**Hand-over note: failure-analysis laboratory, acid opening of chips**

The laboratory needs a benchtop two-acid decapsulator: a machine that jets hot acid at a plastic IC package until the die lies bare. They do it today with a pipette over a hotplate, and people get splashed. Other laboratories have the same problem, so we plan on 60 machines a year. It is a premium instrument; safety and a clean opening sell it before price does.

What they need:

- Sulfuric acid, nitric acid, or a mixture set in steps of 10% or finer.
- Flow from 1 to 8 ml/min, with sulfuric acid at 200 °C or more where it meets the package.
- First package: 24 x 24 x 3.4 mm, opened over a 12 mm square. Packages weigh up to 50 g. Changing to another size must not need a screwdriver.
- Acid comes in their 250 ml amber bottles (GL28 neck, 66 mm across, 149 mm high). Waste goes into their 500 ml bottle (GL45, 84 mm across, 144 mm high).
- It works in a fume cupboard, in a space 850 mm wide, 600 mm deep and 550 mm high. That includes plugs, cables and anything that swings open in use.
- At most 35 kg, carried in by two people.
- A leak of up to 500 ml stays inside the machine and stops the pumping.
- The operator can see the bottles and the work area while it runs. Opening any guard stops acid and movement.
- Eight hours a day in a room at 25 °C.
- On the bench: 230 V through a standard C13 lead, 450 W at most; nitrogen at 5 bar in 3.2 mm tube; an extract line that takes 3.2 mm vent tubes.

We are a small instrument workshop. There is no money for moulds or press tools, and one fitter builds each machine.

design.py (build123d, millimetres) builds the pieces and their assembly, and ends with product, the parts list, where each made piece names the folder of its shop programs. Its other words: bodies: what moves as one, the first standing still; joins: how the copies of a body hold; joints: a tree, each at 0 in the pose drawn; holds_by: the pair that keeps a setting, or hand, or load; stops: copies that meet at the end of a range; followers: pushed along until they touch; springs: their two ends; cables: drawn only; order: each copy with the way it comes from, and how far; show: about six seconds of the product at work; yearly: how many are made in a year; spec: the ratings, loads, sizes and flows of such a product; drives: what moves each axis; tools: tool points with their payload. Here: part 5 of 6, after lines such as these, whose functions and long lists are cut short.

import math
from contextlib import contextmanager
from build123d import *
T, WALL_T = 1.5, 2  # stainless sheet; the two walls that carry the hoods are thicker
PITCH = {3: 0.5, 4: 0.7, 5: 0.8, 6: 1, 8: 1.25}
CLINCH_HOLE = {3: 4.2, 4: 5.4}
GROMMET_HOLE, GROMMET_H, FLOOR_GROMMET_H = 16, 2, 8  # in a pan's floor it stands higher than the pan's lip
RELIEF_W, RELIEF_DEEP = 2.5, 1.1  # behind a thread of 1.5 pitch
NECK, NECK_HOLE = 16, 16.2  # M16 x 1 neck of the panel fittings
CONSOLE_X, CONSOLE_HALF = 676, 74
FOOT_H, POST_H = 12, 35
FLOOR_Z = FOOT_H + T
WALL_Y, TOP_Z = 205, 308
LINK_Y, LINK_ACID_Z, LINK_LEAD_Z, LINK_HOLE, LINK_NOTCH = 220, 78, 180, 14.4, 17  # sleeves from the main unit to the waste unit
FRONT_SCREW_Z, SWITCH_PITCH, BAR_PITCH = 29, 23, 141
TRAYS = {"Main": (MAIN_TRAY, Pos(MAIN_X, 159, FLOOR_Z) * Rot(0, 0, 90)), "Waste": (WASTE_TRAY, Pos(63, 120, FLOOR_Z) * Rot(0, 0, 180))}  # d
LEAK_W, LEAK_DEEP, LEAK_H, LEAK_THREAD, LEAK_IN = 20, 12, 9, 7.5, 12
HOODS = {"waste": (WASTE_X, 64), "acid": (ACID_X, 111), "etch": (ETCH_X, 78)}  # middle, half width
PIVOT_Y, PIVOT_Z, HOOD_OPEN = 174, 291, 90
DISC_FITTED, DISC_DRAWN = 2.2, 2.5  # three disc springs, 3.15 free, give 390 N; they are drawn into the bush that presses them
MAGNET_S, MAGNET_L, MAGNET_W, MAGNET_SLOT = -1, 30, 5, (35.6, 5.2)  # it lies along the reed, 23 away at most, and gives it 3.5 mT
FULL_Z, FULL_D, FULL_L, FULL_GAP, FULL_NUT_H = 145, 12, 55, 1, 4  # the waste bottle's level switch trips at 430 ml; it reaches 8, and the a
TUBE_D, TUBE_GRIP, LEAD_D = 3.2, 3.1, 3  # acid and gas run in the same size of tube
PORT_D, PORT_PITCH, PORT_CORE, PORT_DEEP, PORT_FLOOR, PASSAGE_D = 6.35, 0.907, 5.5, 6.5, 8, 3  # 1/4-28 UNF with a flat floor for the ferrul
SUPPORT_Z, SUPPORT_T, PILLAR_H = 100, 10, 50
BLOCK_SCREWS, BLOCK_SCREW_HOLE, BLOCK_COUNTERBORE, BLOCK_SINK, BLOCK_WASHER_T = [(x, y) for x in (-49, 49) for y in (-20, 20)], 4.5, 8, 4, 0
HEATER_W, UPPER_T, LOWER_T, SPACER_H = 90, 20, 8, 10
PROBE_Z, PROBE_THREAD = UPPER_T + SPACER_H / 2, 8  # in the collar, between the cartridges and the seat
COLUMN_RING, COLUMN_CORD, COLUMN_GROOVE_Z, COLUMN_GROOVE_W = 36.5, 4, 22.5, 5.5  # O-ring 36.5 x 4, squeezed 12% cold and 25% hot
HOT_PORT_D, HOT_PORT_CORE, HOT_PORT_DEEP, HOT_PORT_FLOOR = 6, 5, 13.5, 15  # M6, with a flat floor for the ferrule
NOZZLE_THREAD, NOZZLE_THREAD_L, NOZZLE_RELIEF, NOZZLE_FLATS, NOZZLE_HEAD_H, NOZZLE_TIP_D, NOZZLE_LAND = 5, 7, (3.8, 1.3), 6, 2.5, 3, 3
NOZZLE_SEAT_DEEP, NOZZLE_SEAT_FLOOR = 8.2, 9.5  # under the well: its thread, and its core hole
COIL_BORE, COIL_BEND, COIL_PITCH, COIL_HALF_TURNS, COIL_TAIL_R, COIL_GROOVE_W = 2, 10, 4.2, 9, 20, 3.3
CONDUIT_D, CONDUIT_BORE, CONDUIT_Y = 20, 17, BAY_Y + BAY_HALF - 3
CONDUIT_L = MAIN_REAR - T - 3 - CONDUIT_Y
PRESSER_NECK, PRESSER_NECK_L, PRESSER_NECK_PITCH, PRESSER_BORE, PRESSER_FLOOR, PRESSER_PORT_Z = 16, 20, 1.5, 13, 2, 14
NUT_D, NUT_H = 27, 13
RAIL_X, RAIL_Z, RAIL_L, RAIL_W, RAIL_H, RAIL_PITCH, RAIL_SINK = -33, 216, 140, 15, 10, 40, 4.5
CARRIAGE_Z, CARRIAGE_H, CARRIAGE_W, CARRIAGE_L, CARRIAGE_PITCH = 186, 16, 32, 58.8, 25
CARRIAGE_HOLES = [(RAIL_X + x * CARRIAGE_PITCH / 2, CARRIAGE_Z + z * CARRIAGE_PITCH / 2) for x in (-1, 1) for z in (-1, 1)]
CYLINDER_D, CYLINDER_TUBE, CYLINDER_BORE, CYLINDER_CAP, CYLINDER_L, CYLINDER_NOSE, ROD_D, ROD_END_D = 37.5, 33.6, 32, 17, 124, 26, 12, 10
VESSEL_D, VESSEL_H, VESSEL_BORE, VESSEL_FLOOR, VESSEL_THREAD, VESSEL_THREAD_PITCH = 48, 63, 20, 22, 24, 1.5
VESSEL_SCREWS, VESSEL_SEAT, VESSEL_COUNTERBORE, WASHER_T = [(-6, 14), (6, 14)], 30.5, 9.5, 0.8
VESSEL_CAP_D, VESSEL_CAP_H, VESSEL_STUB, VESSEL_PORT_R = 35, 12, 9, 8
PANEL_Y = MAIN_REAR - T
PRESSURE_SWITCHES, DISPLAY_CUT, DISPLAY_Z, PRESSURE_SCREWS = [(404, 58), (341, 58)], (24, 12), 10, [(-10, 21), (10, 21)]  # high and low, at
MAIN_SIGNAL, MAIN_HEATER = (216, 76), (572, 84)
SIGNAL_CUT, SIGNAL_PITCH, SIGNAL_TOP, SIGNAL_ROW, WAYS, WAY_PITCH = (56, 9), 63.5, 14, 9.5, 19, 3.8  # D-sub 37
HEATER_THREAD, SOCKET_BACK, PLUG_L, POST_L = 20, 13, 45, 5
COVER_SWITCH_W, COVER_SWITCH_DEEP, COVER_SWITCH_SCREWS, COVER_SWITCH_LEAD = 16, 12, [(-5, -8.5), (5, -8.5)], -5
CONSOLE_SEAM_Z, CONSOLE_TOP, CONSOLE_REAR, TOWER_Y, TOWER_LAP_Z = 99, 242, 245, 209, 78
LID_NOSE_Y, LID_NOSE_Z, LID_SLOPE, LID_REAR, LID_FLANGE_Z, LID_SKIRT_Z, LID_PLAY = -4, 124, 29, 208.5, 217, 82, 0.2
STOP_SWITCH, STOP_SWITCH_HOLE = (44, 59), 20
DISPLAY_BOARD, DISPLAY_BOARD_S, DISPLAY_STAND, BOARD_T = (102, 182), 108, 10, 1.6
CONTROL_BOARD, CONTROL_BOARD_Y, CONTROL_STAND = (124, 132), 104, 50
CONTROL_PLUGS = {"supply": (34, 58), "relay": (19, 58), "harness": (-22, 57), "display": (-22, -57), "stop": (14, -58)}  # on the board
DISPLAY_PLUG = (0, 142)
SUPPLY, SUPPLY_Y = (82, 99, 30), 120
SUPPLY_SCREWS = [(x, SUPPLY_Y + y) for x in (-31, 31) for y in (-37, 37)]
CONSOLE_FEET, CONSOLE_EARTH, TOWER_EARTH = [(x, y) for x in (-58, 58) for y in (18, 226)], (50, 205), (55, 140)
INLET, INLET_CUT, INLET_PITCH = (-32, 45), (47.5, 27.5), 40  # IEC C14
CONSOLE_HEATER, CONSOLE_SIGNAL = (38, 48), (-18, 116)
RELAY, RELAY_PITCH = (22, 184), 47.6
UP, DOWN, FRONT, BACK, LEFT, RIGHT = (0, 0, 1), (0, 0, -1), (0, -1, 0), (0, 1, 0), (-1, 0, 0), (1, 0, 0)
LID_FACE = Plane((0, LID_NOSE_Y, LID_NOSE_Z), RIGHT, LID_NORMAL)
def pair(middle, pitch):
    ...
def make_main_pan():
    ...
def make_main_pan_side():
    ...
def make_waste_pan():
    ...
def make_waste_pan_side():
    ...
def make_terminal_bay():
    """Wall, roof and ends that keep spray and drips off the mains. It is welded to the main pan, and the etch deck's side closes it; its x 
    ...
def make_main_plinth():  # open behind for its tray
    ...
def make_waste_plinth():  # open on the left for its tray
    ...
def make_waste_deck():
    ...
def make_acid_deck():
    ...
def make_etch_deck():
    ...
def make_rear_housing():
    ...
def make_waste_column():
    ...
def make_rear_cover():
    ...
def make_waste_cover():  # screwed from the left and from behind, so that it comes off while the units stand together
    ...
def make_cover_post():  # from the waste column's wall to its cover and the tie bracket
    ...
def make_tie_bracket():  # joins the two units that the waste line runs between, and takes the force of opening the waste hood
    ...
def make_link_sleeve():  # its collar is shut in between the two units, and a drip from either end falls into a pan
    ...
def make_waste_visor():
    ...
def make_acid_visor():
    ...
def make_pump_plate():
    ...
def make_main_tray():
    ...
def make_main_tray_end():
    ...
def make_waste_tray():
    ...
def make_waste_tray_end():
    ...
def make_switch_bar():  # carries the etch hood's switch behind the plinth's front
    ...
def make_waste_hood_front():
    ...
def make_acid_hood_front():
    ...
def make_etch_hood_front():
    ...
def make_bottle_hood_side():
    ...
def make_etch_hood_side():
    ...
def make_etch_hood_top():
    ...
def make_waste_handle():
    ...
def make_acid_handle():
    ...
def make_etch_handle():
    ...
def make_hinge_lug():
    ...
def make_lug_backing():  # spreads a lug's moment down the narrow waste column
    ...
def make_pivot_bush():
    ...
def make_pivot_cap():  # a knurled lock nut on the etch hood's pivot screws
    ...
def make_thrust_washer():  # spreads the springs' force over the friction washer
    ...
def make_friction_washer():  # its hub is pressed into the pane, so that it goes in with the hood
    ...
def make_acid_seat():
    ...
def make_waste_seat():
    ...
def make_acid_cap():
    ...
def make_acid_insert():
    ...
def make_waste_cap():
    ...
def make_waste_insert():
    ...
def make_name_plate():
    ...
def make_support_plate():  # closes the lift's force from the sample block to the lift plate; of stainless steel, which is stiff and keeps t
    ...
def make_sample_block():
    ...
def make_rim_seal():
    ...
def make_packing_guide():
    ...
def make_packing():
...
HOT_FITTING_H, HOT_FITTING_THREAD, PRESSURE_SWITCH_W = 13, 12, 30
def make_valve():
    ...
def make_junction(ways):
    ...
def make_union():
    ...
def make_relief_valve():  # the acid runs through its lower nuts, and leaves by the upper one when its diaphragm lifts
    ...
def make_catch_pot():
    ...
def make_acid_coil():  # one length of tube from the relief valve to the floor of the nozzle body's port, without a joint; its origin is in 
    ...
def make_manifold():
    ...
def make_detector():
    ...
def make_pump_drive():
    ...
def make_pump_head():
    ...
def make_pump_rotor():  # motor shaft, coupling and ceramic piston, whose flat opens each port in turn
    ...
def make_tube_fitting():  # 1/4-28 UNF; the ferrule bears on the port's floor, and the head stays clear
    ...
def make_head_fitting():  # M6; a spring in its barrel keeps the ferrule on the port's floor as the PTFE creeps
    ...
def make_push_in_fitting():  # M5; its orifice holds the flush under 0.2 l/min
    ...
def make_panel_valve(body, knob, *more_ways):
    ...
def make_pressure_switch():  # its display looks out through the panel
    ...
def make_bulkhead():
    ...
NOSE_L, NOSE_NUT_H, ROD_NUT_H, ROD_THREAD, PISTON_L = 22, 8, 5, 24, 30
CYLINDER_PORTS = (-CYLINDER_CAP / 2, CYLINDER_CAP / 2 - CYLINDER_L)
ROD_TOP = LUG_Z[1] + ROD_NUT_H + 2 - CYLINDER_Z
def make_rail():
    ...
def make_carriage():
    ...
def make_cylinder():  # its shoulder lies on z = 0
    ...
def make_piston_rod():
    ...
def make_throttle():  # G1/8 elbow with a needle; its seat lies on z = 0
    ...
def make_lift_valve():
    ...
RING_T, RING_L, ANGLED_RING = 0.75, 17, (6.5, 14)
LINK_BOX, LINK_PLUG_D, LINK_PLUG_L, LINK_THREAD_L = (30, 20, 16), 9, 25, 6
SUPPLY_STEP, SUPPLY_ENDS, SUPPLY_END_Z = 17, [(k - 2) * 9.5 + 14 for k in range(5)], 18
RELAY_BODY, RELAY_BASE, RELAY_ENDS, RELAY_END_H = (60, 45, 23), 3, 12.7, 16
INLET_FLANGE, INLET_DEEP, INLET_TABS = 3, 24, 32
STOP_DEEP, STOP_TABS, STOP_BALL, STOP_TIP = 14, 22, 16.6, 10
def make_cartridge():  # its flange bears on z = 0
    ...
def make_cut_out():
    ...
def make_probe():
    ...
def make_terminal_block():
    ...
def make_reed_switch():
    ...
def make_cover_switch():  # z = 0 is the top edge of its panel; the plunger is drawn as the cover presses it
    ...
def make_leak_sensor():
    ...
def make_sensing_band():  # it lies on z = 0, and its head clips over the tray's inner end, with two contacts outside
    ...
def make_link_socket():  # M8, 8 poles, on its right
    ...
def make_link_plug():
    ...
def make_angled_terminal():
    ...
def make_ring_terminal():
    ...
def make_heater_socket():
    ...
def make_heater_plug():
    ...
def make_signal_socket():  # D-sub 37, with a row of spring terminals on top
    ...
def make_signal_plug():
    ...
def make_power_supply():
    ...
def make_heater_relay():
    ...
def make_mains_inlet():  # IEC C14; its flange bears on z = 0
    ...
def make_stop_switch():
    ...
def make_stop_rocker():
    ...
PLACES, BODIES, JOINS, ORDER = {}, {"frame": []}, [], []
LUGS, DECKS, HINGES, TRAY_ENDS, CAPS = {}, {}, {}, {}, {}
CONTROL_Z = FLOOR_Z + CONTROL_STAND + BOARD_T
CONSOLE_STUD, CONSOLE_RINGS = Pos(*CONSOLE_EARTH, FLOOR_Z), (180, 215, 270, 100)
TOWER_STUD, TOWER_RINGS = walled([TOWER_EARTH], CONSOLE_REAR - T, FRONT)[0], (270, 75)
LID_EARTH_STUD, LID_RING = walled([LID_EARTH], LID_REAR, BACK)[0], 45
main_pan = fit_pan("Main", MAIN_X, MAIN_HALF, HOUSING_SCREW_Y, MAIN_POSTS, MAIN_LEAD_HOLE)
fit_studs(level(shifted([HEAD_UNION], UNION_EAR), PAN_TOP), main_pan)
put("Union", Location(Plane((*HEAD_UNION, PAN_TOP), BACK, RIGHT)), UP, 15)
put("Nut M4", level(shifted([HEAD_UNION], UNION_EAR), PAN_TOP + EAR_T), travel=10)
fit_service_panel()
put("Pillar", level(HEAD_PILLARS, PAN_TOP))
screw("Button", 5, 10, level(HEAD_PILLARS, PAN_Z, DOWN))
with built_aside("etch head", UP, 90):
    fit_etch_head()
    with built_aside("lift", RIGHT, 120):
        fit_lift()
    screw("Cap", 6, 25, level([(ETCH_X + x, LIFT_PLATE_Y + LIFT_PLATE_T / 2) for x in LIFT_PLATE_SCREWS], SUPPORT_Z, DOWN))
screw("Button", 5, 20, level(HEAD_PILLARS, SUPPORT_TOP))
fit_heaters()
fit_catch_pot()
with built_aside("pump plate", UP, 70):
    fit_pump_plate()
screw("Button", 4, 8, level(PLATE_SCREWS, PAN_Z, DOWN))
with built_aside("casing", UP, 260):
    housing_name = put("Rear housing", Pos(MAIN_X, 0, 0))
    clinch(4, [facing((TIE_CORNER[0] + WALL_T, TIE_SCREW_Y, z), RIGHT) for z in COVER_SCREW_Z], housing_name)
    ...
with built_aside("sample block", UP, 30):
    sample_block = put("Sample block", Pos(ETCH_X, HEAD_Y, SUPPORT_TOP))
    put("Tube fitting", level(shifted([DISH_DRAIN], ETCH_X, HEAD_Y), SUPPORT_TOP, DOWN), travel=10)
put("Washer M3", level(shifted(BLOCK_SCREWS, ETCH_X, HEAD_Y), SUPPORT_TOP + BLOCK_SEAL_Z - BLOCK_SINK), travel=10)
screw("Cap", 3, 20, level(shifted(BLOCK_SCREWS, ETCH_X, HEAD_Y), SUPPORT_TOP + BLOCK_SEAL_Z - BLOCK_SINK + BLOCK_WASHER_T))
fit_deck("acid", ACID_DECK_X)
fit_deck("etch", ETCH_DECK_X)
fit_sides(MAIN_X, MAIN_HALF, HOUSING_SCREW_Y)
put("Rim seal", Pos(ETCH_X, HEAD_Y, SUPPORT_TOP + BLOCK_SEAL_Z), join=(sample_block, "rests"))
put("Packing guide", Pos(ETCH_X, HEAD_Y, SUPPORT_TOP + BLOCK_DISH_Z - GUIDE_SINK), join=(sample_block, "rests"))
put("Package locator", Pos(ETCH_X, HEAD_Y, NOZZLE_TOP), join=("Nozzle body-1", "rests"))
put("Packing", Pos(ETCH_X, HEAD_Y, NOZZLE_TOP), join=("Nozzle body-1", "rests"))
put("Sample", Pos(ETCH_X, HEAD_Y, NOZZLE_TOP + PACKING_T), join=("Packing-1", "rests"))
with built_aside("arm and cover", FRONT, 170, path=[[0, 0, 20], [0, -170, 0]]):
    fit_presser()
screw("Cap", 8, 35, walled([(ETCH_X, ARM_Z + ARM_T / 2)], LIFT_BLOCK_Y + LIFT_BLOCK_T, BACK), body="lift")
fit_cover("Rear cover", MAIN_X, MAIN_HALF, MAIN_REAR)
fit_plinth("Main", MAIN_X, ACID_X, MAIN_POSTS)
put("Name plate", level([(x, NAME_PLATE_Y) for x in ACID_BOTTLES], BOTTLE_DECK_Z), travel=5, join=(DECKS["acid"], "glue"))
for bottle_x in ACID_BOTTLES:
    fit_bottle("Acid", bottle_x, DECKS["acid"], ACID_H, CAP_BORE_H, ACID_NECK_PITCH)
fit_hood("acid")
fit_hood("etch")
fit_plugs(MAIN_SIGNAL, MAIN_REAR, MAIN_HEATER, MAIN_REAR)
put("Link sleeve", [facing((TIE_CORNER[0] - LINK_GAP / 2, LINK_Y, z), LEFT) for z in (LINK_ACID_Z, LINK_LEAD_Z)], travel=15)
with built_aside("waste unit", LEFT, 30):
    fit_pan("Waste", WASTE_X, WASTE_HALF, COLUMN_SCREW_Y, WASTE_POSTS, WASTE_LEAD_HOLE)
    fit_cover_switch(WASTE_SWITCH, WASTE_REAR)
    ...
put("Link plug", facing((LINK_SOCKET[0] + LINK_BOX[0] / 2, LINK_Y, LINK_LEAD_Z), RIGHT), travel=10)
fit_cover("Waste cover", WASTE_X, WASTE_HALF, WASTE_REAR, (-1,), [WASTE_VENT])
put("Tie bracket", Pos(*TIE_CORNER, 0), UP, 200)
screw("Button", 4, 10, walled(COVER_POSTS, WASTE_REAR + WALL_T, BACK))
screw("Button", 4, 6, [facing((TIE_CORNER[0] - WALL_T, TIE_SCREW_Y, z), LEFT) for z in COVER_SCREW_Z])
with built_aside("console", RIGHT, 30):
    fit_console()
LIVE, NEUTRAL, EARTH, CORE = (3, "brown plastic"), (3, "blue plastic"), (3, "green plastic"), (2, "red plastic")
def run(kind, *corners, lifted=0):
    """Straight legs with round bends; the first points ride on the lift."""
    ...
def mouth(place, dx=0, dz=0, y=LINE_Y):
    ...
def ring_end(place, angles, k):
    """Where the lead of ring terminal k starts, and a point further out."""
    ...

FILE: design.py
def console_leads():
    rear, end_z = CONSOLE_REAR - T, FLOOR_Z + SUPPLY_END_Z
    tab_y, end_y, screw_y, socket_y, relay_y = rear - INLET_TABS, SUPPLY_Y + SUPPLY[1] / 2 - 2, SUPPLY_Y + SUPPLY[1] / 2 - 9, rear - T - SOCKET_BACK, rear - RELAY_END_H - 1
    live, neutral, earth, minus, plus = SUPPLY_ENDS

    def supply(x):
        return [(x, end_y + 12, end_z), (x, end_y, end_z)]

    def tab(dx, dz):
        return [mouth(INLET, dx, dz, tab_y), mouth(INLET, dx, dz, tab_y - 12)]

    def socket(dx, dz):
        return [mouth(CONSOLE_HEATER, dx, dz, socket_y - 16), mouth(CONSOLE_HEATER, dx, dz, socket_y)]

    def relay(side, row, out):
        return [mouth(RELAY, side * RELAY_PITCH / 2, row * RELAY_ENDS, y) for y in (relay_y - out, relay_y)]

    def plug(name, rise, dx=0):
        x, y = CONTROL_PLUGS[name]
        return [(x + dx, CONTROL_BOARD_Y + y, CONTROL_Z), (x + dx, CONTROL_BOARD_Y + y, CONTROL_Z + rise)]

    def stud(k):
        return ring_end(CONSOLE_STUD, CONSOLE_RINGS, k)

    display = [tuple(LID_FACE.from_local_coords((*DISPLAY_PLUG, -DISPLAY_STAND - BOARD_T - out))) for out in (30, 0)]
    terminal = (CONSOLE_SIGNAL[0] - 12, rear - SIGNAL_ROW, CONSOLE_SIGNAL[1] + SIGNAL_TOP)
    ways = [(LIVE, tab(14, -4) + supply(live)), (NEUTRAL, tab(14, 4) + supply(neutral)),
            (EARTH, stud(0) + tab(-11.5, 0)[::-1]), (EARTH, stud(1) + supply(earth)),
            (EARTH, stud(3) + [(TOWER_EARTH[0] + 7, socket_y + 4, CONSOLE_HEATER[1] - 16), (TOWER_EARTH[0] + 7, socket_y + 4, LID_SKIRT_Z)] + ring_end(TOWER_STUD, TOWER_RINGS, 0)[::-1]),
            (EARTH, ring_end(LID_EARTH_STUD, [LID_RING], 0) + [(TOWER_EARTH[0] + 9, LID_REAR + 6, RELAY[1] + 12)] + ring_end(TOWER_STUD, TOWER_RINGS, 1)[::-1]),
            (EARTH, stud(2) + [(CONSOLE_EARTH[0], CONSOLE_EARTH[1] - RING_L - 11, CONSOLE_HEATER[1] - 5)] + socket(0, -5)),
            (LIVE, [(live, screw_y, end_z + 2), (live, screw_y, 55), (RELAY[0] + RELAY_PITCH / 2, relay_y - 24, 60)] + relay(1, 1, 24)),
            (LIVE, relay(1, -1, 14)[::-1] + socket(4, 3)), (NEUTRAL, [(neutral, screw_y, end_z + 2), (neutral, screw_y, 48)] + socket(-4, 3)),
            *((CORE, supply(x)[::-1] + [(x, end_y + 12, CONTROL_Z + 22)] + plug("supply", 22, dx)[::-1]) for x, dx in ((minus, -2.5), (plus, 2.5))),
            *((CORE, plug("relay", 80 + 10 * row, row * 1.25) + relay(-1, row, 14)) for row in (-1, 1)),
            *((CORE, plug("stop", 17 - 3 * row, row * 1.25) + [(STOP_SWITCH[0], STOP_TABS + 12 - 2 * row, CONTROL_Z + 17 - 3 * row), mouth(STOP_SWITCH, 0, row * 3.5, STOP_TABS + 12 - 2 * row), mouth(STOP_SWITCH, 0, row * 3.5, STOP_TABS)]) for row in (-1, 1)),
            ((5, "grey plastic"), plug("display", 35) + display),
            ((7, "grey plastic"), plug("harness", 92) + [(*terminal[:2], CONTROL_Z + 92), terminal])]
    return [run(kind, *[(x + CONSOLE_X, y, z) for x, y, z in way]) for kind, way in ways]


def link_cables():
    ways = ((9, MAIN_SIGNAL, CONSOLE_SIGNAL, CONSOLE_REAR - T), (7, MAIN_HEATER, CONSOLE_HEATER, CONSOLE_REAR - 2 * T))
    return [run((d, "black rubber"), mouth(main, y=PANEL_Y + PLUG_L), mouth(main, y=PANEL_Y + PLUG_L + 4 * d), mouth(console, CONSOLE_X, y=PANEL_Y + PLUG_L + 4 * d), mouth(console, CONSOLE_X, y=y + PLUG_L)) for d, main, console, y in ways]


# ---- The list of pieces ----

STAINLESS, HARD_STAINLESS, ALUMINIUM = "stainless steel 304", "hardened stainless steel 410", "aluminium 6061-T6"
WHITE, BLACK, RUBBER, CERAMIC = "white plastic", "black plastic", "black rubber", "white ceramic"


def made(material, finish, *names, **words):
    return {name: {"folder": name.lower().replace(" ", "_"), "material": material, "finish": finish, **words} for name in names}


def bought(name, material, finish, grams, *threads, **words):
    return {"bought": name, "material": material, "finish": finish, "grams": grams, **({"threads": list(threads)} if threads else {}), **words}


def standard(name, finish=STAINLESS):
    return {"bought": name, "finish": finish}


def self_clinching(name):  # of the hardened kind that is sold for stainless sheet
    return {**standard(name), "material": HARD_STAINLESS}


def thread(male, d, start, way, length, pitch=None):
    return {"male": male, "d": d, "pitch": pitch or PITCH[d], "from": list(start), "to": [a + b * length for a, b in zip(start, way)]}


def mounts(points, d):
    return [thread(False, d, (x, 0, z), BACK, MOUNT_THREAD) for x, z in points]


def post_entry(d, length, grams):
    return bought(f"hexagon standoff M{d} x {length}, female-female", "brass", "nickel", grams, thread(False, d, (0, 0, 0), UP, 2.5 * d), thread(False, d, (0, 0, length), DOWN, 2.5 * d))


def nut_entry(d, pitch, flats, high, grams):
    return bought(f"thin panel nut M{d}x{pitch}, hexagon {flats}, {high} thick", "brass", "nickel", grams, thread(False, d, (0, 0, 0), UP, high, pitch))


PANEL_NECK = thread(True, NECK, (0, 0, 0), FRONT, NECK_L, 1)
PUMP = "valveless ceramic piston metering pump, 50 microlitres a turn, with size 17 stepper motor 24 V 0.5 A"
CYLINDER = "round air cylinder 32 x 60, double acting, flat rear, magnetic piston, with two reed switches, to 70 C"
GUIDE = "profile rail and carriage miniature 15, long, 140 long, 6.37 kN"
STOP = "snap-in stop switch with a round rocker, 20 mm, 250 V 6 A"
SCREW_STANDARDS = {"Button": "ISO7380", "Cap": "ISO4762", "Countersunk": "ISO10642", "Set": "ISO4026"}

PIECES = {
    **made(STAINLESS, STAINLESS, "Main pan", "Waste pan", "Main plinth", "Waste plinth", "Waste deck", "Acid deck", "Etch deck", "Rear housing", "Waste column", "Rear cover", "Waste cover", "Waste visor", "Acid visor",
           "Tie bracket", "Pump plate", "Console base", "Console tower", "Console lid", "Keypad bezel", "Hinge lug", "Lug backing", "Pivot bush", "Pivot cap", "Thrust washer", "Packing guide", "Package locator", "Presser spring", "Arm",
           "Main pan side", "Waste pan side", "Terminal bay", "Cover post"),
    **made("stainless steel 316", STAINLESS, "Main tray", "Waste tray", "Main tray end", "Waste tray end"),
    **made(STAINLESS, STAINLESS, "Presser body", threads=[thread(True, PRESSER_NECK, (0, 0, -PRESSER_NECK_L), UP, PRESSER_NECK_L - RELIEF_W, PRESSER_NECK_PITCH)]),
    **made(STAINLESS, STAINLESS, "Support plate"),
    **made(ALUMINIUM, "aluminium", "Upper heater block", "Lower heater block", "Lift plate", "Lift block", "Cylinder bracket", "Switch bar"),
    **made("PVC", "clear", "Waste hood front", "Acid hood front", "Etch hood front", "Bottle hood side", "Etch hood side", "Etch hood top"),
    **made("PVC", "#4a66a8 plastic", "Waste handle", "Acid handle", "Etch handle"),
    **made("PVC", WHITE, "Slot guard"),
    **made("PP", BLACK, "Friction washer"),
    **made("HDPE", WHITE, "Acid seat", "Waste seat"),
    **made("PTFE", WHITE, "Acid cap", "Acid insert", "Waste cap", "Waste insert", "Link sleeve", "Sample block"),
    **made("PTFE", WHITE, "Nozzle body", threads=[thread(False, NOZZLE_THREAD, (0, 0, WELL_Z), DOWN, NOZZLE_SEAT_DEEP)]),
    **made("PTFE", WHITE, "Nozzle", threads=[thread(True, NOZZLE_THREAD, (0, 0, -NOZZLE_THREAD_L), UP, NOZZLE_THREAD_L - NOZZLE_RELIEF[1])]),
    **made("PTFE", WHITE, "Cover nut", threads=[thread(False, PRESSER_NECK, (0, 0, 0), DOWN, NUT_H, PRESSER_NECK_PITCH)]),
    **made("PTFE", WHITE, "Vessel", threads=[thread(False, VESSEL_THREAD, (0, 0, VESSEL_H), DOWN, VESSEL_STUB, VESSEL_THREAD_PITCH)]),
    **made("PTFE", WHITE, "Vessel cap", threads=[thread(True, VESSEL_THREAD, (0, 0, -VESSEL_STUB), UP, VESSEL_STUB - RELIEF_W, VESSEL_THREAD_PITCH)]),
    **made("PTFE", BLACK, "Presser pin"),
    **made("rubber FKM", RUBBER, "Rim seal", "Packing", "Glass washer"),
    **made("PC", WHITE, "Name plate"),
    **made("PC", "#3450a4 plastic", "Keypad overlay"),
    **made("PC", "#16204a plastic", "Temperature window", "Time window"),
    **made("PC", "#a8b4dc plastic", "Key", "Stop key", "Start key", "Key pip"),
    **made("FR4", "green", "Display board", "Controller board"),

    **{name: standard(f"{SCREW_STANDARDS[name.split()[0]]} {name.split()[-1]}") for name in PLACES if name.split()[0] in SCREW_STANDARDS},
    "Tapping screw": standard(f"TAPPING 2.9x{TAPPING_L}"),
    "Clinch nut M3": self_clinching("CLINCH M3"),
    "Clinch nut M4": self_clinching("CLINCH M4"),
    "Clinch standoff": self_clinching("STANDOFF M3x10"),
    "Earth stud": self_clinching("STUD M4x10"),
    "Mounting stud": self_clinching("STUD M4x10"),
    "Keyhole stud": bought("self-clinching keyhole standoff, hole 5.4, for a panel of 1.5", HARD_STAINLESS, STAINLESS, 0.6),
    "Nut M4": standard("ISO4032 M4"),
    "Rod nut": standard("ISO4035 M10x1.25"),
    "Washer M3": standard("ISO7089 M3"),
    "Washer M4": standard("ISO7089 M4"),
    "Stop pin": standard("ISO4762 M5x8"),
    "Lid stud": self_clinching("STUD M4x8"),
    "Magnet": bought(f"neodymium bar magnet {MAGNET_L} x {MAGNET_W} x {MAGNET_W}, N42, magnetised along its length, epoxy-coated", "NdFeB", BLACK, 5.7),
    "Bumper": standard("FOOT 10x3", RUBBER),
    "Column O-ring": bought(f"FFKM perfluoroelastomer O-ring {COLUMN_RING} x {COLUMN_CORD}, to 325 C", "rubber FFKM", RUBBER, 3),
    "Plinth post": post_entry(4, POST_H, 10),
    "Pillar": post_entry(5, PILLAR_H, 19),
    "Board post": post_entry(3, CONTROL_STAND, 10),
    "Lid post": bought("hexagon standoff M3 x 35, male-female", "brass", "nickel", 7, thread(True, 3, (0, 0, 0), DOWN, 6), thread(False, 3, (0, 0, LID_POST_L), DOWN, MOUNT_THREAD)),
    "Lock washer": bought("toothed lock washer DIN 6797 M4", STAINLESS, STAINLESS, 0.1),
    "Jack post": bought("D-sub jack post M3", "brass", "nickel", 1, thread(True, 3, (0, 0, 0), DOWN, 6), thread(False, 3, (0, 0, POST_L), DOWN, JACK_THREAD)),
    "Panel nut M12": nut_entry(FULL_D, 1, 17, FULL_NUT_H, 4.5),
    "Panel nut M16": nut_entry(NECK, 1, 19, PANEL_NUT_H, 2.4),
    "Panel nut M20": nut_entry(HEATER_THREAD, 1.5, 24, 3, 4.7),
    "Cylinder nut": bought("cylinder nut M26x1.5, hexagon 32, 8 thick", "steel", "zinc steel", 22, thread(False, CYLINDER_NOSE, (0, 0, 0), UP, NOSE_NUT_H, 1.5)),
    "Hinge disc springs": bought("stack of 3 disc springs DIN 2093 B, 16 x 8.2 x 0.6, 410 N", "stainless spring steel 301", STAINLESS, 2.1, flexible=True),
    "Ceramic spacer": bought(f"steatite spacer 8 x 4.3 x {SPACER_H}", "ceramic", CERAMIC, 1),
    "Foot": bought("rubber foot 20 x 12, screw hole M4, 9 kg", "rubber", RUBBER, 3.9),
    "Grommet": bought("easy-fit sleeve grommet with a tapered lip, hole 16, bore 11, sheet 1.5, 8 high", "rubber FKM", RUBBER, 3.5),
    "Wall grommet": bought("easy-fit open grommet with a tapered lip, hole 16, bore 11, sheet 2", "rubber FKM", RUBBER, 1.4),
    "Acid bottle": bought("amber glass reagent bottle 250 ml, GL28", "glass", "#2a120a plastic", 210),
    "Waste bottle": bought("PFA bottle 500 ml, GL45", "PFA", "#b4bcdc plastic", 180),
    "Glass cover": bought("borosilicate glass bell 88 x 38, ground rim", "glass", "clear", 145),
    "Acid coil": bought(f"seamless PTFE tube {TUBE_D} x {COIL_BORE}, 1.1 m long, to 260 C", "PTFE", WHITE, 11, flexible=True),
    "Conduit": bought(f"PTFE tube {CONDUIT_D} x {CONDUIT_BORE}", "PTFE", WHITE, 17),
    "Sample": bought("plastic IC package, QFP 24 x 24", "epoxy", BLACK, 4),
    "Solenoid valve": bought("PTFE diaphragm solenoid valve 2/2, normally closed, 24 V 2.8 W", "PTFE", WHITE, 110),
    "Cross": bought("PTFE cross connector with tube nuts", "PTFE", WHITE, 28, *mounts([(0, 0)], 4)),
    "Tee": bought("PTFE tee connector with tube nuts", "PTFE", WHITE, 27, *mounts([(0, 0)], 4)),
    "Union": bought("PTFE straight union with tube nuts and a mounting foot", "PTFE", WHITE, 10),
    "Acid relief valve": bought("PTFE in-line diaphragm relief valve with tube nuts, opens at 150 kPa into its third port", "PTFE", WHITE, 40, thread(False, 4, (0, 0, 0), UP, MOUNT_THREAD)),
    "Catch pot": bought("PFA liquid trap 35 ml with three tube nuts", "PFA", WHITE, 45, thread(False, 4, (0, 0, 0), UP, MOUNT_THREAD)),
    "Gas relief valve": bought("in-line low-pressure relief valve for nitrogen, 3.2 mm tube, opens at 14 kPa", "PVDF", WHITE, 22, *mounts([(0, 0)], 4)),
    "Check valve": bought("PTFE two-way check valve with tube nuts, lets in at 3 kPa and relieves at 10 kPa", "PTFE", WHITE, 26, *mounts([(0, 0)], 4)),
    "Manifold": bought("PTFE manifold, five ports", "PTFE", WHITE, 56),
    "Level detector": bought("optical liquid sensor for 3.2 tube, 24 V", "PP", BLACK, 12),
    "Pump drive": bought(PUMP, "aluminium", "black paint", 480),
    "Pump head": bought(PUMP, "PTFE", WHITE, 30),
    "Pump rotor": bought(PUMP, "stainless steel", STAINLESS, 80),
    "Tube fitting": bought("flangeless tube nut with ferrule 1/4-28 for 3.2 tube, PFA", "PFA", WHITE, 0.9, thread(True, PORT_D, (0, 0, 0), DOWN, FITTING_THREAD, PORT_PITCH)),
    "Head fitting": bought("spring-loaded tube fitting M6 for 3.2 tube, PTFE ferrule, to 260 C", "stainless steel 316", STAINLESS, 4.5, thread(True, HOT_PORT_D, (0, 0, 0), DOWN, HOT_FITTING_THREAD)),
    "Push-in fitting": bought("push-in pneumatic fitting M5 with a 0.2 orifice, 3.2 mm tube, straight, 10 bar", "stainless steel", STAINLESS, 7.7, thread(True, 5, (0, 0, 0), DOWN, 4)),
    "Regulator": bought("miniature panel pressure regulator, 3.2 mm tube, 10 bar", "aluminium", "aluminium", 75, PANEL_NECK),
    "Low-pressure regulator": bought("precision low-pressure panel regulator, 1 to 14 kPa, relieving, with gauge port and a locked setting screw, 3.2 mm tube", "aluminium", "aluminium", 75, PANEL_NECK),
    "Flow adjuster": bought("panel needle valve, 3.2 mm tube, 10 bar", "stainless steel", STAINLESS, 70, PANEL_NECK),
    "High pressure switch": bought("digital pressure gauge and switch with display, 0 to 1 MPa, closed from 270 to 310 kPa, 3.2 mm tube, 24 V", "PBT", BLACK, 43, *mounts(PRESSURE_SCREWS, 3)),
    "Low pressure switch": bought("digital pressure gauge and switch with display, 0 to 100 kPa, closed from 7 to 12 kPa, 3.2 mm tube, 24 V", "PBT", BLACK, 43, *mounts(PRESSURE_SCREWS, 3)),
    "Bulkhead union": bought("bulkhead tube union M16", "PVDF", WHITE, 6, PANEL_NECK),
    "Rail": bought(GUIDE, "bearing steel", "ground steel", 148),
    "Carriage": bought(GUIDE, "bearing steel", "ground steel", 92, *[thread(False, 3, (x - RAIL_X, z - CARRIAGE_Z, CARRIAGE_H), DOWN, 4) for x, z in CARRIAGE_HOLES]),
    "Air cylinder": bought(CYLINDER, "aluminium", "aluminium", 260, thread(True, CYLINDER_NOSE, (0, 0, 0), UP, NOSE_L, 1.5), *[thread(False, 9.73, (CYLINDER_D / 2, 0, z), LEFT, 6, PORT_PITCH) for z in CYLINDER_PORTS]),
    "Piston rod": bought(CYLINDER, "stainless steel", STAINLESS, 170, thread(True, ROD_END_D, (0, 0, ROD_TOP), DOWN, ROD_THREAD, 1.25)),
    "Speed controller": bought("elbow speed controller G1/8, 3.2 mm tube, meter-out, to 70 C", "brass", "nickel", 20, thread(True, 9.73, (0, 0, 0), DOWN, 5, PORT_PITCH)),
    "Lift valve": bought("pneumatic double solenoid valve 5/3, spring-centred, centre closed, 3.2 mm tube, 24 V 1 W, to 70 C", "aluminium", "aluminium", 75),
    "Cartridge heater": bought("cartridge heater 8 x 80, 230 V 175 W, with a flange and PTFE-insulated leads", STAINLESS, STAINLESS, 23),
    "Thermal cut-out": bought("ceramic one-shot bimetal thermal cut-out, 275 C, opens when hot and stays open, 10 A", "ceramic", CERAMIC, 8),
    "Temperature probe": bought("Pt100 screw-in temperature sensor M4, with PTFE-insulated leads", "stainless steel", STAINLESS, 5, thread(True, 4, (0, 0, 0), DOWN, PROBE_THREAD - 1.5)),
    "Terminal block": bought("finger-safe ceramic terminal block, 3 poles, 250 V 10 A", "ceramic", CERAMIC, 36),
    "Hood switch": bought("flange reed switch, normally open, pulls in at 10 to 15 AT (1.5 mT), 24 V 0.5 A", "PP", BLACK, 6, *[thread(False, 3, (*p, 0), UP, 6) for p in pair((0, 0), SWITCH_PITCH)]),
    "Cover switch": bought("sealed plunger switch, closed while pressed in, opens within 3 mm, two M3 threads 10 apart, 24 V 0.5 A", "PP", BLACK, 4, *mounts(COVER_SWITCH_SCREWS, 3)),
    "Leak sensor": bought("capacitive leak sensor with a PTFE-sheathed lead, senses through a plastic wall, open collector, 24 V, to 100 C", "PP", BLACK, 4, thread(False, 4, (0, 0, 0), UP, LEAK_THREAD)),
    "Sensing band": bought("PTFE-sheathed leak sensing band for acids, 110 long, with a clip-on contact head", "PTFE", WHITE, 6),
    "Leak socket": bought("leak band amplifier with two spring contacts, reports a wet or missing band, open collector, 24 V", "PP", BLACK, 4, thread(False, 4, (0, 0, 0), UP, LEAK_THREAD)),
    "Waste level switch": bought("capacitive level switch M12 x 1, non-flush, senses 8 mm through a plastic wall, normally closed, open collector, 24 V", "PTFE", BLACK, 14, thread(True, FULL_D, (0, 0, 0), UP, FULL_L, 1)),
    "Link socket": bought("sensor junction box, four inputs and an M8 socket of 8 poles, 30 V 1.5 A", "PP", BLACK, 14, thread(False, 8, (LINK_BOX[0] / 2, LINK_Y - WALL_Y - WALL_T, 0), LEFT, LINK_THREAD_L + 1, 1)),
    "Link plug": bought("M8 cable plug, 8 poles, 30 V 1.5 A", "PA6", BLACK, 5, thread(True, 8, (0, 0, 0), DOWN, LINK_THREAD_L, 1)),
    "Angled ring terminal": bought("crimp ring terminal M4, bent 90 degrees, 0.5-1.5 mm2, nickel-plated, to 340 C", "copper", "nickel", 0.7),
    "Ring terminal": bought("crimp ring terminal M4, 0.5-1.5 mm2, nickel-plated, to 340 C", "copper", "nickel", 0.7),
    "Heater socket": bought("circular panel socket M20, 2 poles and earth, 250 V 10 A", "PA6", BLACK, 16, thread(True, HEATER_THREAD, (0, 0, 0), FRONT, 12, 1.5)),
    "Heater plug": bought("circular cable plug M20, 2 poles and earth, 250 V 10 A", "PA6", BLACK, 22, thread(False, HEATER_THREAD, (0, -6, 0), FRONT, 6, 1.5)),
    "Signal socket": bought("D-sub 37 panel socket with spring terminals, 60 V 3 A", "PA6", "green plastic", 48, *mounts(pair((0, 0), SIGNAL_PITCH), 3)),
    "Signal plug": bought("D-sub 37 cable plug with hood, 60 V 3 A", "ABS", "grey plastic", 40),
    "Power supply": bought("enclosed power supply 24 V 50 W, 2.2 A, with terminal cover", "aluminium", "aluminium", 230, *[thread(False, 3, (x, y - SUPPLY_Y, 0), UP, 3.2) for x, y in SUPPLY_SCREWS]),
    "Heater relay": bought("solid state relay 10 A, 24 to 380 V AC, control 3 to 32 V DC", "aluminium", WHITE, 103),
    "Mains inlet": bought("IEC appliance inlet with switch and fuse T 3.15 A, C14, 10 A, screwed", "PA6", BLACK, 30),
    "Stop switch": bought(STOP, "PA6", BLACK, 4.1),
    "Stop rocker": bought(STOP, "PC", BLACK, 1.6),
}

if __name__ == "__main__":
    assembly = Compound(children=[
        PLACES["Main pan"][0] * make_main_pan(),  # Main pan-1
        PLACES["Waste pan"][0] * make_waste_pan(),  # Waste pan-1
        PLACES["Main plinth"][0] * make_main_plinth(),  # Main plinth-1
        PLACES["Waste plinth"][0] * make_waste_plinth(),  # Waste plinth-1
        PLACES["Waste deck"][0] * make_waste_deck(),  # Waste deck-1
        PLACES["Acid deck"][0] * make_acid_deck(),  # Acid deck-1
        PLACES["Etch deck"][0] * make_etch_deck(),  # Etch deck-1
        PLACES["Rear housing"][0] * make_rear_housing(),  # Rear housing-1
        PLACES["Waste column"][0] * make_waste_column(),  # Waste column-1
        PLACES["Rear cover"][0] * make_rear_cover(),  # Rear cover-1
        PLACES["Waste cover"][0] * make_waste_cover(),  # Waste cover-1
        PLACES["Waste visor"][0] * make_waste_visor(),  # Waste visor-1
        PLACES["Acid visor"][0] * make_acid_visor(),  # Acid visor-1
        PLACES["Tie bracket"][0] * make_tie_bracket(),  # Tie bracket-1
        PLACES["Pump plate"][0] * make_pump_plate(),  # Pump plate-1
        PLACES["Console base"][0] * make_console_base(),  # Console base-1
        PLACES["Console tower"][0] * make_console_tower(),  # Console tower-1
        PLACES["Console lid"][0] * make_console_lid(),  # Console lid-1
        PLACES["Keypad bezel"][0] * make_keypad_bezel(),  # Keypad bezel-1
        *[place * piece for piece in [make_hinge_lug()] for place in PLACES["Hinge lug"]],  # Hinge lug
        *[place * piece for piece in [make_lug_backing()] for place in PLACES["Lug backing"]],  # Lug backing
        *[place * piece for piece in [make_pivot_bush()] for place in PLACES["Pivot bush"]],  # Pivot bush
        *[place * piece for piece in [make_pivot_cap()] for place in PLACES["Pivot cap"]],  # Pivot cap
        *[place * piece for piece in [make_thrust_washer()] for place in PLACES["Thrust washer"]],  # Thrust washer
        PLACES["Packing guide"][0] * make_packing_guide(),  # Packing guide-1
        PLACES["Package locator"][0] * make_package_locator(),  # Package locator-1
        PLACES["Presser spring"][0] * make_presser_spring(),  # Presser spring-1
        PLACES["Arm"][0] * make_arm(),  # Arm-1
        *[place * piece for piece in [make_main_pan_side()] for place in PLACES["Main pan side"]],  # Main pan side
        *[place * piece for piece in [make_waste_pan_side()] for place in PLACES["Waste pan side"]],  # Waste pan side
        PLACES["Terminal bay"][0] * make_terminal_bay(),  # Terminal bay-1
        *[place * piece for piece in [make_cover_post()] for place in PLACES["Cover post"]],  # Cover post
        PLACES["Main tray"][0] * make_main_tray(),  # Main tray-1
        PLACES["Waste tray"][0] * make_waste_tray(),  # Waste tray-1
        *[place * piece for piece in [make_main_tray_end()] for place in PLACES["Main tray end"]],  # Main tray end
        *[place * piece for piece in [make_waste_tray_end()] for place in PLACES["Waste tray end"]],  # Waste tray end
        PLACES["Presser body"][0] * make_presser_body(),  # Presser body-1
        PLACES["Support plate"][0] * make_support_plate(),  # Support plate-1
        PLACES["Upper heater block"][0] * make_upper_heater_block(),  # Upper heater block-1
        PLACES["Lower heater block"][0] * make_lower_heater_block(),  # Lower heater block-1
        PLACES["Lift plate"][0] * make_lift_plate(),  # Lift plate-1
        PLACES["Lift block"][0] * make_lift_block(),  # Lift block-1
        PLACES["Cylinder bracket"][0] * make_cylinder_bracket(),  # Cylinder bracket-1
        PLACES["Switch bar"][0] * make_switch_bar(),  # Switch bar-1
        PLACES["Waste hood front"][0] * make_waste_hood_front(),  # Waste hood front-1
        PLACES["Acid hood front"][0] * make_acid_hood_front(),  # Acid hood front-1
        PLACES["Etch hood front"][0] * make_etch_hood_front(),  # Etch hood front-1
        *[place * piece for piece in [make_bottle_hood_side()] for place in PLACES["Bottle hood side"]],  # Bottle hood side
        *[place * piece for piece in [make_etch_hood_side()] for place in PLACES["Etch hood side"]],  # Etch hood side
        PLACES["Etch hood top"][0] * make_etch_hood_top(),  # Etch hood top-1
        PLACES["Waste handle"][0] * make_waste_handle(),  # Waste handle-1
        PLACES["Acid handle"][0] * make_acid_handle(),  # Acid handle-1
        PLACES["Etch handle"][0] * make_etch_handle(),  # Etch handle-1
        PLACES["Slot guard"][0] * make_slot_guard(),  # Slot guard-1
        *[place * piece for piece in [make_friction_washer()] for place in PLACES["Friction washer"]],  # Friction washer
        *[place * piece for piece in [make_acid_seat()] for place in PLACES["Acid seat"]],  # Acid seat
        PLACES["Waste seat"][0] * make_waste_seat(),  # Waste seat-1
        *[place * piece for piece in [make_acid_cap()] for place in PLACES["Acid cap"]],  # Acid cap
        *[place * piece for piece in [make_acid_insert()] for place in PLACES["Acid insert"]],  # Acid insert
        PLACES["Waste cap"][0] * make_waste_cap(),  # Waste cap-1
        PLACES["Waste insert"][0] * make_waste_insert(),  # Waste insert-1
        *[place * piece for piece in [make_link_sleeve()] for place in PLACES["Link sleeve"]],  # Link sleeve
        PLACES["Sample block"][0] * make_sample_block(),  # Sample block-1
        PLACES["Nozzle body"][0] * make_nozzle_body(),  # Nozzle body-1
        PLACES["Nozzle"][0] * make_nozzle(),  # Nozzle-1
        PLACES["Cover nut"][0] * make_cover_nut(),  # Cover nut-1
        PLACES["Vessel"][0] * make_vessel(),  # Vessel-1
        PLACES["Vessel cap"][0] * make_vessel_cap(),  # Vessel cap-1
        PLACES["Presser pin"][0] * make_presser_pin(),  # Presser pin-1
        PLACES["Rim seal"][0] * make_rim_seal(),  # Rim seal-1
        PLACES["Packing"][0] * make_packing(),  # Packing-1
        *[place * piece for piece in [make_glass_washer()] for place in PLACES["Glass washer"]],  # Glass washer
        *[place * piece for piece in [make_name_plate()] for place in PLACES["Name plate"]],  # Name plate
        PLACES["Keypad overlay"][0] * make_keypad_overlay(),  # Keypad overlay-1
        *[place * piece for piece in [make_temperature_window()] for place in PLACES["Temperature window"]],  # Temperature window
        *[place * piece for piece in [make_time_window()] for place in PLACES["Time window"]],  # Time window
        *[place * piece for piece in [make_key()] for place in PLACES["Key"]],  # Key
        PLACES["Stop key"][0] * make_stop_key(),  # Stop key-1
        PLACES["Start key"][0] * make_start_key(),  # Start key-1
        *[place * piece for piece in [make_key_pip()] for place in PLACES["Key pip"]],  # Key pip
        PLACES["Display board"][0] * make_display_board(),  # Display board-1
        PLACES["Controller board"][0] * make_controller_board(),  # Controller board-1
        *[place * piece for piece in [make_button_screw(4, 8)] for place in PLACES["Button screw M4x8"]],  # Button screw M4x8
        *[place * piece for piece in [make_button_screw(3, 6)] for place in PLACES["Button screw M3x6"]],  # Button screw M3x6
        *[place * piece for piece in [make_cap_screw(3, 16)] for place in PLACES["Cap screw M3x16"]],  # Cap screw M3x16
        *[place * piece for piece in [make_button_screw(5, 10)] for place in PLACES["Button screw M5x10"]],  # Button screw M5x10
        PLACES["Set screw M3x12"][0] * make_set_screw(3, 12),  # Set screw M3x12-1
        *[place * piece for piece in [make_button_screw(4, 16)] for place in PLACES["Button screw M4x16"]],  # Button screw M4x16
        *[place * piece for piece in [make_cap_screw(4, 25)] for place in PLACES["Cap screw M4x25"]],  # Cap screw M4x25
        *[place * piece for piece in [make_cap_screw(3, 12)] for place in PLACES["Cap screw M3x12"]],  # Cap screw M3x12
        *[place * piece for piece in [make_cap_screw(5, 20)] for place in PLACES["Cap screw M5x20"]],  # Cap screw M5x20
        *[place * piece for piece in [make_cap_screw(3, 20)] for place in PLACES["Cap screw M3x20"]],  # Cap screw M3x20
        *[place * piece for piece in [make_cap_screw(6, 25)] for place in PLACES["Cap screw M6x25"]],  # Cap screw M6x25
        *[place * piece for piece in [make_button_screw(5, 20)] for place in PLACES["Button screw M5x20"]],  # Button screw M5x20
        *[place * piece for piece in [make_cap_screw(4, 35)] for place in PLACES["Cap screw M4x35"]],  # Cap screw M4x35
        *[place * piece for piece in [make_cap_screw(3, 35)] for place in PLACES["Cap screw M3x35"]],  # Cap screw M3x35
        PLACES["Set screw M4x6"][0] * make_set_screw(4, 6),  # Set screw M4x6-1
        PLACES["Cap screw M8x35"][0] * make_cap_screw(8, 35),  # Cap screw M8x35-1
        *[place * piece for piece in [make_sunk_screw(3, 6)] for place in PLACES["Countersunk screw M3x6"]],  # Countersunk screw M3x6
        *[place * piece for piece in [make_button_screw(4, 12)] for place in PLACES["Button screw M4x12"]],  # Button screw M4x12
        *[place * piece for piece in [make_sunk_screw(5, 20)] for place in PLACES["Countersunk screw M5x20"]],  # Countersunk screw M5x20
        *[place * piece for piece in [make_sunk_screw(5, 25)] for place in PLACES["Countersunk screw M5x25"]],  # Countersunk screw M5x25
        *[place * piece for piece in [make_button_screw(4, 10)] for place in PLACES["Button screw M4x10"]],  # Button screw M4x10
        *[place * piece for piece in [make_button_screw(4, 6)] for place in PLACES["Button screw M4x6"]],  # Button screw M4x6
        *[place * piece for piece in [make_sunk_screw(3, 8)] for place in PLACES["Countersunk screw M3x8"]],  # Countersunk screw M3x8
        *[place * piece for piece in [make_button_screw(3, 4)] for place in PLACES["Button screw M3x4"]],  # Button screw M3x4
        *[place * piece for piece in [make_tapping_screw()] for place in PLACES["Tapping screw"]],  # Tapping screw
        *[place * piece for piece in [make_clinch_nut(3)] for place in PLACES["Clinch nut M3"]],  # Clinch nut M3
        *[place * piece for piece in [make_clinch_nut(4)] for place in PLACES["Clinch nut M4"]],  # Clinch nut M4
        *[place * piece for piece in [make_ring(CLINCH_HOLE[3], 3, DISPLAY_STAND)] for place in PLACES["Clinch standoff"]],  # Clinch standoff
        *[place * piece for piece in [make_stud(10)] for place in PLACES["Earth stud"]],  # Earth stud
        *[place * piece for piece in [make_stud(10)] for place in PLACES["Mounting stud"]],  # Mounting stud
        *[place * piece for piece in [make_keyhole_stud()] for place in PLACES["Keyhole stud"]],  # Keyhole stud
        *[place * piece for piece in [make_nut(4, 7, 3.2)] for place in PLACES["Nut M4"]],  # Nut M4
        *[place * piece for piece in [make_nut(ROD_END_D, 16, ROD_NUT_H)] for place in PLACES["Rod nut"]],  # Rod nut
        *[place * piece for piece in [make_ring(7, 3.2, BLOCK_WASHER_T)] for place in PLACES["Washer M3"]],  # Washer M3
        *[place * piece for piece in [make_ring(9, 4.3, WASHER_T)] for place in PLACES["Washer M4"]],  # Washer M4
        *[place * piece for piece in [make_cap_screw(5, 8)] for place in PLACES["Stop pin"]],  # Stop pin
        *[place * piece for piece in [make_stud(8)] for place in PLACES["Lid stud"]],  # Lid stud
        *[place * piece for piece in [make_magnet()] for place in PLACES["Magnet"]],  # Magnet
        *[place * piece for piece in [make_bumper()] for place in PLACES["Bumper"]],  # Bumper
        PLACES["Column O-ring"][0] * make_o_ring(COLUMN_RING, COLUMN_CORD),  # Column O-ring-1
        *[place * piece for piece in [make_post(4, POST_H)] for place in PLACES["Plinth post"]],  # Plinth post
        *[place * piece for piece in [make_post(5, PILLAR_H)] for place in PLACES["Pillar"]],  # Pillar
        *[place * piece for piece in [make_post(3, CONTROL_STAND)] for place in PLACES["Board post"]],  # Board post
        *[place * piece for piece in [make_male_post(POST_FLATS[3], LID_POST_L, MOUNT_THREAD)] for place in PLACES["Lid post"]],  # Lid post
        *[place * piece for piece in [make_ring(8, 4.3, LOCK_WASHER_T)] for place in PLACES["Lock washer"]],  # Lock washer
        *[place * piece for piece in [make_male_post(5, POST_L, JACK_THREAD)] for place in PLACES["Jack post"]],  # Jack post
        *[place * piece for piece in [make_nut(FULL_D, 17, FULL_NUT_H)] for place in PLACES["Panel nut M12"]],  # Panel nut M12
        *[place * piece for piece in [make_nut(NECK, 19, PANEL_NUT_H)] for place in PLACES["Panel nut M16"]],  # Panel nut M16
        *[place * piece for piece in [make_nut(HEATER_THREAD, 24, 3)] for place in PLACES["Panel nut M20"]],  # Panel nut M20
        PLACES["Cylinder nut"][0] * make_nut(CYLINDER_NOSE, 32, NOSE_NUT_H),  # Cylinder nut-1
        *[place * piece for piece in [make_disc_springs(16, 8.2, 0.6, 3, DISC_DRAWN)] for place in PLACES["Hinge disc springs"]],  # Hinge disc springs
        *[place * piece for piece in [make_ring(8, 4.3, SPACER_H)] for place in PLACES["Ceramic spacer"]],  # Ceramic spacer
        *[place * piece for piece in [make_foot()] for place in PLACES["Foot"]],  # Foot
        *[place * piece for piece in [make_grommet(T, FLOOR_GROMMET_H)] for place in PLACES["Grommet"]],  # Grommet
        *[place * piece for piece in [make_grommet(WALL_T, GROMMET_H)] for place in PLACES["Wall grommet"]],  # Wall grommet
        *[place * piece for piece in [make_acid_bottle()] for place in PLACES["Acid bottle"]],  # Acid bottle
        PLACES["Waste bottle"][0] * make_waste_bottle(),  # Waste bottle-1
        PLACES["Glass cover"][0] * make_glass_cover(),  # Glass cover-1
        PLACES["Acid coil"][0] * make_acid_coil(),  # Acid coil-1
        PLACES["Conduit"][0] * make_ring(CONDUIT_D, CONDUIT_BORE - 0.05, CONDUIT_L),  # Conduit-1
        PLACES["Sample"][0] * make_sample(),  # Sample-1
        *[place * piece for piece in [make_valve()] for place in PLACES["Solenoid valve"]],  # Solenoid valve
        *[place * piece for piece in [make_junction([LEFT, RIGHT, UP, DOWN])] for place in PLACES["Cross"]],  # Cross
        PLACES["Tee"][0] * make_junction([LEFT, RIGHT, UP]),  # Tee-1
        *[place * piece for piece in [make_union()] for place in PLACES["Union"]],  # Union
        PLACES["Acid relief valve"][0] * make_relief_valve(),  # Acid relief valve-1
        PLACES["Catch pot"][0] * make_catch_pot(),  # Catch pot-1
        PLACES["Gas relief valve"][0] * make_junction([LEFT, UP]),  # Gas relief valve-1
        *[place * piece for piece in [make_junction([LEFT, RIGHT])] for place in PLACES["Check valve"]],  # Check valve
        PLACES["Manifold"][0] * make_manifold(),  # Manifold-1
        PLACES["Level detector"][0] * make_detector(),  # Level detector-1
        *[place * piece for piece in [make_pump_drive()] for place in PLACES["Pump drive"]],  # Pump drive
        *[place * piece for piece in [make_pump_head()] for place in PLACES["Pump head"]],  # Pump head
        *[place * piece for piece in [make_pump_rotor()] for place in PLACES["Pump rotor"]],  # Pump rotor
        *[place * piece for piece in [make_tube_fitting()] for place in PLACES["Tube fitting"]],  # Tube fitting
        *[place * piece for piece in [make_head_fitting()] for place in PLACES["Head fitting"]],  # Head fitting
        PLACES["Push-in fitting"][0] * make_push_in_fitting(),  # Push-in fitting-1
        PLACES["Regulator"][0] * make_panel_valve(28, 15),  # Regulator-1
        PLACES["Low-pressure regulator"][0] * make_panel_valve(28, 6, DOWN),  # Low-pressure regulator-1
        PLACES["Flow adjuster"][0] * make_panel_valve(20, 10),  # Flow adjuster-1
        PLACES["High pressure switch"][0] * make_pressure_switch(),  # High pressure switch-1
        PLACES["Low pressure switch"][0] * make_pressure_switch(),  # Low pressure switch-1
        *[place * piece for piece in [make_bulkhead()] for place in PLACES["Bulkhead union"]],  # Bulkhead union
        PLACES["Rail"][0] * make_rail(),  # Rail-1
        PLACES["Carriage"][0] * make_carriage(),  # Carriage-1
        PLACES["Air cylinder"][0] * make_cylinder(),  # Air cylinder-1
        PLACES["Piston rod"][0] * make_piston_rod(),  # Piston rod-1
        *[place * piece for piece in [make_throttle()] for place in PLACES["Speed controller"]],  # Speed controller

        PLACES["Lift valve"][0] * make_lift_valve(),  # Lift valve-1
        *[place * piece for piece in [make_cartridge()] for place in PLACES["Cartridge heater"]],  # Cartridge heater
        PLACES["Thermal cut-out"][0] * make_cut_out(),  # Thermal cut-out-1
        PLACES["Temperature probe"][0] * make_probe(),  # Temperature probe-1
        PLACES["Terminal block"][0] * make_terminal_block(),  # Terminal block-1
        *[place * piece for piece in [make_reed_switch()] for place in PLACES["Hood switch"]],  # Hood switch
        *[place * piece for piece in [make_cover_switch()] for place in PLACES["Cover switch"]],  # Cover switch
        PLACES["Leak sensor"][0] * make_leak_sensor(),  # Leak sensor-1
        *[place * piece for piece in [make_sensing_band()] for place in PLACES["Sensing band"]],  # Sensing band
        *[place * piece for piece in [make_leak_sensor()] for place in PLACES["Leak socket"]],  # Leak socket
        PLACES["Waste level switch"][0] * make_pin(FULL_D, FULL_L, 0.5),  # Waste level switch-1
        PLACES["Link socket"][0] * make_link_socket(),  # Link socket-1
        PLACES["Link plug"][0] * make_link_plug(),  # Link plug-1
        PLACES["Angled ring terminal"][0] * make_angled_terminal(),  # Angled ring terminal-1
        *[place * piece for piece in [make_ring_terminal()] for place in PLACES["Ring terminal"]],  # Ring terminal
        *[place * piece for piece in [make_heater_socket()] for place in PLACES["Heater socket"]],  # Heater socket
        *[place * piece for piece in [make_heater_plug()] for place in PLACES["Heater plug"]],  # Heater plug
        *[place * piece for piece in [make_signal_socket()] for place in PLACES["Signal socket"]],  # Signal socket
        *[place * piece for piece in [make_signal_plug()] for place in PLACES["Signal plug"]],  # Signal plug
        PLACES["Power supply"][0] * make_power_supply(),  # Power supply-1
        PLACES["Heater relay"][0] * make_heater_relay(),  # Heater relay-1
        PLACES["Mains inlet"][0] * make_mains_inlet(),  # Mains inlet-1
        PLACES["Stop switch"][0] * make_stop_switch(),  # Stop switch-1
        PLACES["Stop rocker"][0] * make_stop_rocker(),  # Stop rocker-1
    ])

HOOD_JOINTS = [{"name": bay + " hood", "type": "hinge", "on": "frame", "moves": bay + " hood", "at": [middle, PIVOT_Y, PIVOT_Z], "axis": list(LEFT), "range": [0, HOOD_OPEN],
                "holds_by": [HINGES[bay]["washer"], LUGS[bay][0]]} for bay, (middle, _) in HOODS.items()]
HOOD_STOPS = [{"joint": bay + " hood", "at": at, "between": [HINGES[bay][a], HINGES[bay][b]]} for bay in HOODS for at, a, b in ((0, "front", "bumper"), (HOOD_OPEN, "pane", "pin"))]
TRAY_JOINTS = [{"name": unit.lower() + " tray", "type": "slide", "on": "frame", "moves": unit.lower() + " tray", "at": list(place.position), "axis": [round(c) for c in place.x_axis.direction],
                "range": [0, along], "comes_out": True} for unit, ((_, along), place) in TRAYS.items()]
TRAY_STOPS = [{"joint": unit.lower() + " tray", "at": 0, "between": copies} for unit, copies in TRAY_ENDS.items()]
